Hi, we need our own single-use microcentrifuge tube. Our lab customers go through them by the case for DNA and protein samples, and we resell someone else's. Plan on 20 million a year at no more than 1.5 cents each, packed and ready to use. People fill it, shut it, spin it and open it again with one gloved hand, a handful of times per tube, and a lost or swapped lid ruins a sample. So shutting should take 50 N at most and opening 35 N. Some of them also draw samples through the shut lid with a syringe needle.

It has to hold 1.5 mL, also when that freezes at −80 °C, and stay shut with 1.5 mL in a 100 °C heat block. Labs steam it at 121 °C, empty and open, and wipe it with 70% ethanol or dilute bleach. It gets spun at 25,000 × g in a 45° fixed-angle rotor and mustn't leak. Nothing in it may contaminate the sample. We want volume marks from 0.1 to 1.5 mL, good to 0.03 mL, and somewhere to write with a lab pen. Keep it under 1.2 g empty, because material and lab waste are both paid by weight.

It must fit the equipment people already own. Holes are 11.0 to 11.6 mm across with a 0.5 mm chamfer at the top, and the tube hangs in them by its rim. In the rotor, the last 18 mm of the hole tapers at 18° included to a round end and backs the tube. The equipment expects 39 to 40.6 mm from mouth to tip. Rotor holes sit 13.5 mm apart side by side, with free room towards and away from the hub.

## Design

## What the sample and the rotor ask

The equipment fixes most of the outside. What remains is the wall, the closure and the way they are made.

- **Freezing:** 1.5 mL of water becomes 1.5 × 1.09 = 1.64 mL of ice.
- **Boiling:** at 100 °C the shut tube holds about 1.0 bar of steam and 1.5 bar of warmed, squeezed air, against 1 bar outside. Over a 9.5 mm mouth each bar pushes with π/4 × 9.5² × 0.1 = 7 N, so the lid must hold about 11 N while soft.
- **Spinning:** at 25,000 × g the liquid presses on the cone with several megapascals.
- **Hands:** the lid stays on the tube and works with a thumb.

## Keeping the lid with the tube

| Choice | Option | Verdict |
|---|---|---|
| Closure | Screw cap | Needs two hands, and 20 million more mouldings a year plus assembly |
| | Loose push-in cap | Also a second moulding, and it can be lost or swapped |
| | **Plug cap on a moulded strap** | One piece, one hand, no assembly |
| Holding the cap | Friction of the plug alone | Weakens as the plastic softens in the heat block |
| | **Friction plus a low ring in the mouth** | The ring catches the plug if pressure lifts it |
| Wall | 1.0 mm | Leaves about 1.50 mL below the plug and weighs about 1.22 g: the ice would press up into the plug, and it is too heavy |
| | **0.8 mm** | 1.66 mL below the plug, 1.07 g |
| Material | Polyethylene | Too soft at 121 °C |
| | Polycarbonate or polystyrene | A thin hinge cracks |
| | **Polypropylene** | Bears steam, ethanol and bleach, and folds as a hinge |

The wall figures come from the inner surface: about 830 mm² × 0.2 mm is some 0.16 mL less room and 0.15 g more plastic.

## A body cut to the hole

The barrel is 10.8 mm under the collar, 0.2 mm free in the tightest hole, and narrows to 10.4 mm at the shoulder. An 18° cone takes the lowest 18.3 mm and ends in a tip of 2.7 mm radius, where the pellet gathers. Mouth to tip is 39.5 mm.

The 13.2 mm collar carries the tube and leaves 0.3 mm to its neighbour in the rotor when both sit centred. The cap is equally wide. A 0.3 mm blend under the collar eases the stress there. It widens the neck to 11.4 mm, which the hole's 0.5 mm chamfer clears.

The highest hoop stress lies at the shoulder, about 18 mm above the tip, where the inner radius is 4.4 mm and the wall 0.78 mm. On the outward side the liquid is 13.9 mm deep along the pull:

- pressure = 1,000 kg/m³ × 25,000 × 9.81 × 0.0139 m = 3.4 MPa
- hoop stress = 3.4 × 4.4 / 0.78 = 19 MPa, with no help from the rotor

Polypropylene yields at about 30 MPa, so the margin is 1.6 even before the hole backs the cone.

Hanging by the collar alone is different. About 2.2 g of liquid and plastic pulls with 0.0022 × 25,000 × 9.81 × cos 45° = 382 N. Over the 20 mm² section at the seal that is 19 MPa, with bending added at the collar. The full speed is therefore only for rotors that back the cone.

## A plug that seals first and catches second

The plug is a hollow skirt, 9.4 mm outside and 8.2 mm inside, reaching 3.6 mm into the mouth. Being hollow, it can shrink as it enters. Near its end is a 9.65 mm bead, which sits in a 9.5 mm seat: 0.15 mm tight, or 1.6%, shared between plug and mouth.

Above the seat a ring narrows the mouth to 9.4 mm. The bead passes it with 0.25 mm of squeeze. A 9.7 mm bead would seal and hold more firmly, but its 0.3 mm could take 56 N to close at high friction, over the 50 N allowed. The force falls with the squeeze, so this bead takes about 56 × 0.25 / 0.3 = 47 N at that friction. Once shut, the bead lies 0.1 mm below the ring's flank, so it can snap fully past. If pressure lifts the cap, it rises 0.1 mm, still sealed, and the flank catches the bead. A lead-in opens the mouth to 10.5 mm, so the plug centres itself.

## Hinge, thumb tab and needle spot

The strap thins to a web 0.35 mm thick and 4 mm wide, flat for about 2.7 mm. Bent evenly through 180°, its radius is 2.7/π = 0.86 mm and its skin stretches 0.175/0.86 = 20%, and more where the fold gathers into a tighter bend. Polypropylene bears that and keeps a set. Twice the thickness would double the stretch.

The cap is an oval whose long end reaches 3.1 mm past the collar as a thumb tab. The thumb acts about 15 mm from the collar's far edge, where the cap pivots, and peels the bead out tab side first. The plate is 1.1 mm thick, but an 8 mm wide bridge from tab to plug is 1.7 mm. Width for width, that is (1.7/1.1)² = 2.4 times as strong in bending. A 5 mm wide heel of the same thickness lands on the collar at the hinge side.

The centre of the plate thins to 0.6 mm over a 2 mm circle, for the needle.

## Marks that cost no wall

Seven levels from 0.1 to 1.5 mL are placed where the bore holds each volume. The ticks stand 0.03 mm proud and the writing patch on the back 0.01 mm. Both are matt areas engraved in the mould. Their flanks slope at 35°, so they slip out as the tube is drawn along its axis.

## One moulding, 20 million times

| Feature | Material | Process | What it asks of the shape |
|---|---|---|---|
| Whole tube, cap open | Medical-grade polypropylene | Injection moulding, 32 cavities, hot runner | Underside of collar, strap and cap in one plane, where the mould parts |
| Barrel and cone | same | One-piece cavity, polished core | About 0.6° draft inside and out; no seam on barrel or seal |
| Strap | same | Filled across from collar to cap | Ramps at both ends of the web |
| Ring and bead | same | Stripped off the core while warm | Undercuts of 1.1% and 3.5%; slopes on both sides; the pin inside the plug draws first |
| Ticks and patch | same | Spark-eroded into the cavity | Low relief, sloping flanks |

At an assumed 8 s cycle, 32 cavities give 14,400 tubes an hour, so a year's need takes about 1,400 hours on one mould. The melt enters at the tip and rises evenly round the core. A sleeve pushes the collar off while pins push the cap's bridge and heel, away from the seal.

Nothing is bought but the plastic, its tint and the packing, and nothing is assembled. Tubes are moulded, sampled from every cavity, counted and bagged open.

## Check against the brief

| Target | Verdict |
|---|---|
| 1.5 mL, also frozen | Met, narrowly: 1.64 mL of ice in 1.66 mL below the plug, with about 0.2 mL more in its hollow |
| Under 1.2 g | Met: 1.07 g |
| Holes, length, spacing | Met: 10.8 mm in 11.0; a 13.2 mm collar over the widest chamfer's 12.6; 39.5 mm long, within 39 to 40.6; 13.2 mm wide at 13.5 |
| Marks within 0.03 mL | Drawn within 0.003 mL, read at mid-tick, but not yet shown as moulded: 0.04 mm on the bore's radius shifts the 1.5 mL mark by 0.03 mL, so samples from every cavity have to be measured and the core corrected |
| Writing | Patch 8 × 14.6 mm; pens to be tested |
| Shut at 50 N, open at 35 N | To be tested: estimates are 36 N and 23 N, and 47 N to close at high friction, all without the latch that the next row asks for |
| Shut at 100 °C | Missed for now: an estimated 17.5 N of hold against about 11 N, but overfilling, long boiling and reopening all lower it, and a cap that jumps off throws scalding sample. Before release the tab needs a latch to the collar, which the model below lacks, that holds without the plug's squeeze. Its shape, clear of the rack that the collar rests on, its hold at 100 °C and what it adds to the closing and opening forces have to be worked out |
| 25,000 × g without leaks | To be tested: 19 MPa against 30 |
| −80 °C, 121 °C, ethanol, bleach | Material suits; to be tested |
| Lid stays on, a handful of openings | Attached; hinge and seal to be tested |
| Needle through the lid | To be tested |
| No contamination | Only the polypropylene and its yellow tint touch the sample, and no release agent is used; to be tested |
| 1.5 cents | Not costed: plastic, machine time, mould and packing have to be priced; served by one piece, no assembly, a thin wall and many cavities |

Weak spots that stay open:

- The spin margin is 1.6, not the 3 usual for pressure parts, because a thicker wall costs volume and weight. If tubes split or stretch in the spin test, the wall must grow, and room and weight be worked out again.
- At 45° a full tube's liquid reaches the plug on the outward side, so the seal must hold wet.
- The hinge must not be worked while deep frozen. The bag has to say so, and the buyer has yet to tell us whether labs open tubes straight from the freezer; if they do, the hinge must be reworked for it.
- Shut, the tube is about 20 mm long across tab and hinge, so dense racks take it only turned diagonally. We still need the spacing of the customers' racks; if that won't do, the tab must be shortened.

design.py (build123d, millimetres) builds the pieces and their assembly, and ends with product, the parts list, where each made piece names the folder of its shop programs. Its other words: bodies: what moves as one, the first standing still; holds_by: the pair that keeps a setting, or hand, or load; stops: copies that meet at the end of a range; order: each copy with the way it comes from, and how far; show: about six seconds of the product at work; stands: false if it is held, hung or bolted down; tube: a soft hose that may be pinched shut; limbs: a latch, tab or flap that bends as part of its piece; yearly: how many are made in a year; spec: the ratings, loads, sizes and flows of such a product.

FILE: design.py
"""Snap-cap microcentrifuge tube, 1.7 mL: one polypropylene moulding, with its cap open."""
from math import asin, atan, cos, degrees, radians, sin, tan

from build123d import *


# Outside: standard "tube 1.5", for the 11 mm holes of rotors, racks and heat blocks
HEIGHT = 39.5
COLLAR_D, COLLAR_T = 13.2, 1.5
BARREL_D, SHOULDER_D = 10.8, 10.4
CONE_ANGLE, TIP_R, SHOULDER_R = 9, 2.7, 6
DRAFT, EDGE_R = 3, 0.15
NECK_R = 0.3  # under the collar, where the spin load passes; it lies in the hole's lead-in
PARTING = HEIGHT - COLLAR_T  # the common underside of collar, strap and cap
SHOULDER_Z = TIP_R + (SHOULDER_D / 2 - TIP_R / cos(radians(CONE_ANGLE))) / tan(radians(CONE_ANGLE))

# Inside, with depths below the rim: 1.7 mL reaches the seal, and leaves air in the hollow plug
CONE_WALL, TIP_WALL = 0.8, 1
BORE_D, BORE_LOW_D, BORE_DEPTH = 9.15, 8.85, 6
SEAT_DEPTH, RING_DEPTH = 4.8, 2.3
SEAT_D, RING_D = 9.5, 9.4  # at the shut bead, and the retaining ring's crest
RING_FLANK, RING_PLAY = 35, 0.1  # the ring's underside, which catches the bead: degrees to the axis, and room over the shut bead
LEAD_IN, LEAD_IN_DEPTH, SEAL_DRAFT = 0.5, 1.2, 0.6

# Cap: an oval round the plug, whose long end is the lift tab
CAP_X = -21.7
CAP_T, PLATE_T = 1.7, 1.1
CAP_HEEL, CAP_TAB = 7.9, 9.7
CAP_W, RIM_W = COLLAR_D, 0.7
BRIDGE_W = 8  # full thickness from the tab to the plug, to carry the thumb
HEEL_W = 5  # full thickness from the plug to the strap: the cap pivots on the collar here as it shuts
TAB_BEVEL, TAB_LAND = 1.3, 0.3
SPOT_D, SPOT_MOUTH_D, SPOT_T = 2, 3.2, 0.6  # thin centre, for a needle
CAP_FLOOR, CAP_FACE = PARTING + PLATE_T, PARTING + CAP_T

# Plug: its bead snaps past the ring and seals in the seat, 0.15 tight on the diameter
PLUG_D, PLUG_BORE, PLUG_H = 9.4, 8.2, 3.6
BEAD_D, BEAD_LAND, BEAD_BACK = 9.65, 0.1, 0.25
NOSE_D, NOSE_H = 8.8, 0.6
PLUG_TOP, BEAD_DEPTH = CAP_FACE + PLUG_H, PLUG_H - NOSE_H

# Strap: (x, thickness) from the collar over the pad and the living hinge to the cap
WEB_T = 0.35
ROOT, PAD_START, PAD_END = (-6.8, 1.3), (-8.1, 0.8), (-9.0, 0.8)
WEB_START, WEB_END, FLARE = (-9.6, WEB_T), (-12.9, WEB_T), (-13.9, 0.85)
STRAP_R = 1
ROOT_W, WEB_W, PAD_R = 5, 4, 0.4
FOLD_X, FOLD_Z = CAP_X / 2, (HEIGHT + CAP_FACE) / 2  # the line that the cap turns about

# Graduations in front (mL) and writing patch behind: frosted, engraved in the cavity, so they take nothing off the wall
SIDE_TICKS, MIDDLE_TICKS = (0.1, 0.5, 1.0, 1.5), (0.25, 0.75, 1.25)
MIDDLE_L, SIDE_FROM, SIDE_TO, TICK_H = 6.4, 2.9, 4.8, 0.6
PATCH_W, PATCH_H, PATCH_Z = 8, 14.6, 28.7
TICK_RELIEF, PATCH_RELIEF, MARK_FLANK = 0.03, 0.01, 35


def vessel(outline, shoulder_r, wall, floor):
    """A round body from outline (r, z) down to the shoulder, with cone and tip lying wall and floor inside the tube's."""
    angle = radians(CONE_ANGLE)
    ball = (TIP_R - wall + (floor - TIP_R) * sin(angle)) / (1 - sin(angle))
    r, z = ball * cos(angle), floor + ball * (1 - sin(angle))
    shoulder = (shoulder_r, z + (shoulder_r - r) / tan(angle))
    with BuildPart() as body:
        with BuildSketch(Plane.XZ) as half:
            with BuildLine():
                Polyline((0, floor), (0, outline[0][1]), *outline, shoulder, (r, z))
                RadiusArc((r, z), (0, floor), ball)
            make_face()
            fillet(half.vertices().sort_by_distance(shoulder)[0], SHOULDER_R)
        revolve(axis=Axis.Z)
    return body.part


def barrel():
    return vessel([(BARREL_D / 2, PARTING)], SHOULDER_D / 2, 0, 0)


def seat(depth):
    """The point (r, z) of the sealing bore at that depth below the rim."""
    return SEAT_D / 2 + (BEAD_DEPTH - depth) * tan(radians(SEAL_DRAFT)), HEIGHT - depth


def bore():
    lead_in = [(SEAT_D / 2 + LEAD_IN, HEIGHT), seat(LEAD_IN_DEPTH)]
    r, z = seat(BEAD_DEPTH - BEAD_LAND - RING_PLAY)
    ring = [(RING_D / 2, HEIGHT - RING_DEPTH), (RING_D / 2, z + (r - RING_D / 2) / tan(radians(RING_FLANK))), (r, z)]
    taper = [seat(SEAT_DEPTH), (BORE_D / 2, HEIGHT - BORE_DEPTH)]
    return vessel(lead_in + ring + taper, BORE_LOW_D / 2, CONE_WALL, TIP_WALL)


def oval(z, bevel=0, inset=0):
    """The cap's outline at height z, with its draft; bevel shortens the tab."""
    inset += (z - PARTING) * tan(radians(DRAFT))
    with BuildSketch(Plane.XY.offset(z)) as outline:
        with Locations((CAP_X + (CAP_HEEL - CAP_TAB + bevel) / 2, 0)):
            Ellipse((CAP_HEEL + CAP_TAB - bevel) / 2 - inset, CAP_W / 2 - inset)
    return outline.sketch


def cap():
    bead_z, lean = PLUG_TOP - NOSE_H, (PLUG_TOP - CAP_FLOOR) * tan(radians(SEAL_DRAFT))
    with BuildPart() as recess:
        loft([oval(CAP_FLOOR, TAB_BEVEL, RIM_W + EDGE_R), oval(CAP_FACE, TAB_BEVEL, RIM_W)])
        with BuildSketch(Plane.XY.offset(CAP_FLOOR)):
            with Locations((CAP_X, 0)):
                Rectangle(CAP_TAB, BRIDGE_W, align=(Align.MAX, Align.CENTER))
                Rectangle(CAP_HEEL, HEEL_W, align=(Align.MIN, Align.CENTER))
                Circle((PLUG_D + PLUG_BORE) / 4, mode=Mode.SUBTRACT)
        extrude(amount=CAP_T - PLATE_T, taper=DRAFT, mode=Mode.SUBTRACT)
    with BuildPart() as lid:
        # Plate, bevelled under the tab, with a rim, bridge and heel that land on the collar
        loft([oval(PARTING), oval(PARTING + TAB_LAND), oval(CAP_FACE, TAB_BEVEL)], ruled=True)
        fillet(lid.faces().sort_by(Axis.Z)[-1].edges(), EDGE_R)
        add(recess.part, mode=Mode.SUBTRACT)
        # Hollow plug and sealing bead
        with BuildSketch(Plane.XZ.shift_origin((CAP_X, 0, 0))):
            Polygon((PLUG_BORE / 2 - EDGE_R, CAP_FLOOR), (PLUG_D / 2 + EDGE_R, CAP_FLOOR), (PLUG_D / 2, CAP_FLOOR + EDGE_R),
                    (PLUG_D / 2 - lean, bead_z - BEAD_LAND - BEAD_BACK), (BEAD_D / 2, bead_z - BEAD_LAND), (BEAD_D / 2, bead_z),
                    (NOSE_D / 2, PLUG_TOP), (PLUG_BORE / 2 + lean, PLUG_TOP),
                    (PLUG_BORE / 2, CAP_FLOOR + EDGE_R), align=None)
        revolve(axis=Axis((CAP_X, 0, 0), (0, 0, 1)))
        # Piercing spot
        with Locations((CAP_X, 0, PARTING + SPOT_T)):
            Cone(SPOT_D / 2, SPOT_MOUTH_D / 2, PLATE_T - SPOT_T, align=(Align.CENTER, Align.CENTER, Align.MIN), mode=Mode.SUBTRACT)
    return lid.part


def strap():
    start, end = -BARREL_D / 2, CAP_X + CAP_HEEL - RIM_W
    with BuildPart() as hinge:
        # Side view: wedge, pad, web and flare
        with BuildSketch(Plane.XZ.shift_origin((0, 0, PARTING))) as side:
            Polygon((end, 0), (start, 0), (start, ROOT[1]), ROOT, PAD_START, PAD_END, WEB_START, WEB_END, FLARE, (end, FLARE[1]), align=None)
            fillet(side.vertices().filter_by_position(Axis.X, WEB_END[0], ROOT[0]), STRAP_R)
        extrude(amount=ROOT_W, both=True)
        # Plan: a wide root and a narrower web
        with BuildSketch(Plane.XY.offset(PARTING)) as plan:
            with Locations((start, 0)):
                Rectangle(start - PAD_END[0], ROOT_W, align=(Align.MAX, Align.CENTER))
                fillet(plan.vertices().group_by(Axis.X)[0], PAD_R)
                Rectangle(start - end, WEB_W, align=(Align.MAX, Align.CENTER))
        extrude(amount=COLLAR_T, taper=DRAFT, mode=Mode.INTERSECT)
    return hinge.part


def level(millilitres):
    """The height at which the bore holds that volume."""
    room, z = bore(), HEIGHT / 2
    for _ in range(5):
        liquid = room.split(Plane.XY.offset(z), Keep.BOTTOM)
        z += (1000 * millilitres - liquid.volume) / liquid.faces().sort_by(Axis.Z)[-1].area
    return round(z, 1)


def mark(z, x_from, x_to, height=TICK_H, relief=TICK_RELIEF):
    """A low band round the front from x_from to x_to, with sloping flanks that slip from the cavity."""
    slope = tan(radians(CONE_ANGLE)) if z < SHOULDER_Z else (BARREL_D - SHOULDER_D) / 2 / (PARTING - SHOULDER_Z)
    r = SHOULDER_D / 2 + (z - SHOULDER_Z) * slope
    start, end = (degrees(asin(x / max(r, abs(x)))) for x in (x_from, x_to))
    with BuildPart() as band:
        with BuildSketch(Plane.XZ.rotated((0, 0, start - 90))):
            with Locations(Location((r, z), -90 - degrees(atan(slope)))):
                Trapezoid(height + 2 * relief / tan(radians(MARK_FLANK)), 2 * relief, MARK_FLANK)
        revolve(axis=Axis.Z, revolution_arc=end - start)
    return band.part


def graduations():
    middle = [mark(z, -MIDDLE_L / 2, MIDDLE_L / 2) for z in map(level, MIDDLE_TICKS)]
    sides = [mark(z, *span) for z in map(level, SIDE_TICKS) for span in ((-SIDE_TO, -SIDE_FROM), (SIDE_FROM, SIDE_TO))]
    return middle + sides


def writing_patch():
    return mark(PATCH_Z, -PATCH_W / 2, PATCH_W / 2, PATCH_H, PATCH_RELIEF).rotate(Axis.Z, 180)


def make_tube():
    with BuildPart() as tube:
        # Collar
        with BuildSketch(Plane.XY.offset(PARTING)):
            Circle(COLLAR_D / 2)
        extrude(amount=COLLAR_T, taper=DRAFT)
        fillet(tube.edges().sort_by(Axis.Z)[-1], EDGE_R)
        # Barrel, blended into the collar
        add(barrel())
        fillet(tube.edges().filter_by_position(Axis.Z, PARTING, PARTING).sort_by(SortBy.RADIUS)[0], NECK_R)
        add([strap(), cap(), *graduations(), writing_patch()])
        add(bore(), mode=Mode.SUBTRACT)
    return tube.part


if __name__ == "__main__":
    assembly = Compound(children=[
        Location((0, 0, 0)) * make_tube(),  # Tube-1
    ])

CAP_TOP = [CAP_X, 0, PARTING]
TAB = [CAP_X - CAP_TAB + TAB_BEVEL / 2, 0, (PARTING + TAB_LAND + CAP_FACE) / 2]
PINCH = [0, -BARREL_D / 2, HEIGHT - BORE_DEPTH]
COLLAR = [0, -COLLAR_D / 2, PARTING + COLLAR_T / 2]
SNAP = ["cap", "Tube-1"]  # the bead in the mouth, and the cap's rim, bridge and heel on the collar
WEIGHT = 0.01  # N, empty; the barrel is 0.2 free in a rotor's hole

product = {
    "name": "Snap-cap microcentrifuge tube, 1.7 mL",
    "yearly": 20_000_000,
    "pieces": {"Tube": {"folder": "tube", "material": "PP medical", "finish": "#d2c858 clear plastic"}},
    "bodies": {"tube": ["Tube-1"]},
    # The snap holds the cap only when shut; open, the web alone carries it, and bends back with no stop
    "limbs": [{"name": "cap", "of": "Tube-1", "box": [[CAP_X - CAP_TAB - 1, -CAP_W, PARTING - 1], [(WEB_START[0] + WEB_END[0]) / 2, CAP_W, PLUG_TOP + 1]],
               "at": [FOLD_X, 0, FOLD_Z], "axis": [0, 1, 0], "range": [-90, 180], "holds_by": SNAP}],
    "stops": [{"joint": "cap", "at": 180, "between": SNAP}],
    "order": [{"put": ["Tube-1"]}],
    "show": [{"move": {"cap": angle}, "seconds": seconds} for angle, seconds in [(168, 1.8), (180, 0.5), (180, 1.4), (168, 0.5), (0, 1.8)]],
    "stands": False,
    "spec": {
        "size": [38, 13.2, 43.3], "grams": 1.07,
        "mates": [["Tube-1", "tube 1.5"]],
        # Autoclaved open, not flexed while frozen
        # Spun in a fixed-angle rotor whose bore backs the cone, not hung by the collar alone
        "wetted": ["Tube-1"], "meets": ["water", "ethanol", "bleach", "autoclave"], "range_c": [-80, 121], "rcf": 25000,
        "acts": [
            {"act": "lift", "mate": "bench", "from": 0, "to": 40, "grip": "Tube-1", "at": PINCH,
             "by": ["weight"], "curve": [[0, WEIGHT], [40, WEIGHT]], "source": "worked"},
            {"act": "tube into hole", "mate": "tube 1.5 hole", "from": 0, "to": PARTING, "grip": "Tube-1", "at": COLLAR,
             "by": ["weight"], "curve": [[0, -WEIGHT], [PARTING - 0.1, -WEIGHT], [PARTING, 0]], "source": "worked"},
            {"act": "snap cap close", "joint": "cap", "from": 0, "to": 180, "grip": "cap", "at": CAP_TOP, "hold": "Tube-1", "by": [SNAP],
             "curve": [[0, 0], [169.5, 0.8], [171, 12], [173, 36], [175.5, 31], [178.8, 22], [179.4, 11], [180, 25]], "source": "worked"},
            {"act": "tube from hole", "mate": "tube 1.5 hole", "from": 0, "to": PARTING, "grip": "Tube-1", "at": COLLAR,
             "by": ["weight"], "curve": [[0, WEIGHT], [PARTING, WEIGHT]], "source": "worked"},
            {"act": "snap cap open", "joint": "cap", "from": 180, "to": 0, "grip": "cap", "at": TAB, "hold": "Tube-1", "by": [SNAP],
             "curve": [[180, 0], [179.9, 6], [179.5, 6], [178.6, 23], [177.5, 13], [174, 7], [171.5, -0.4], [0, 0]], "source": "worked"},
        ],
    },
}
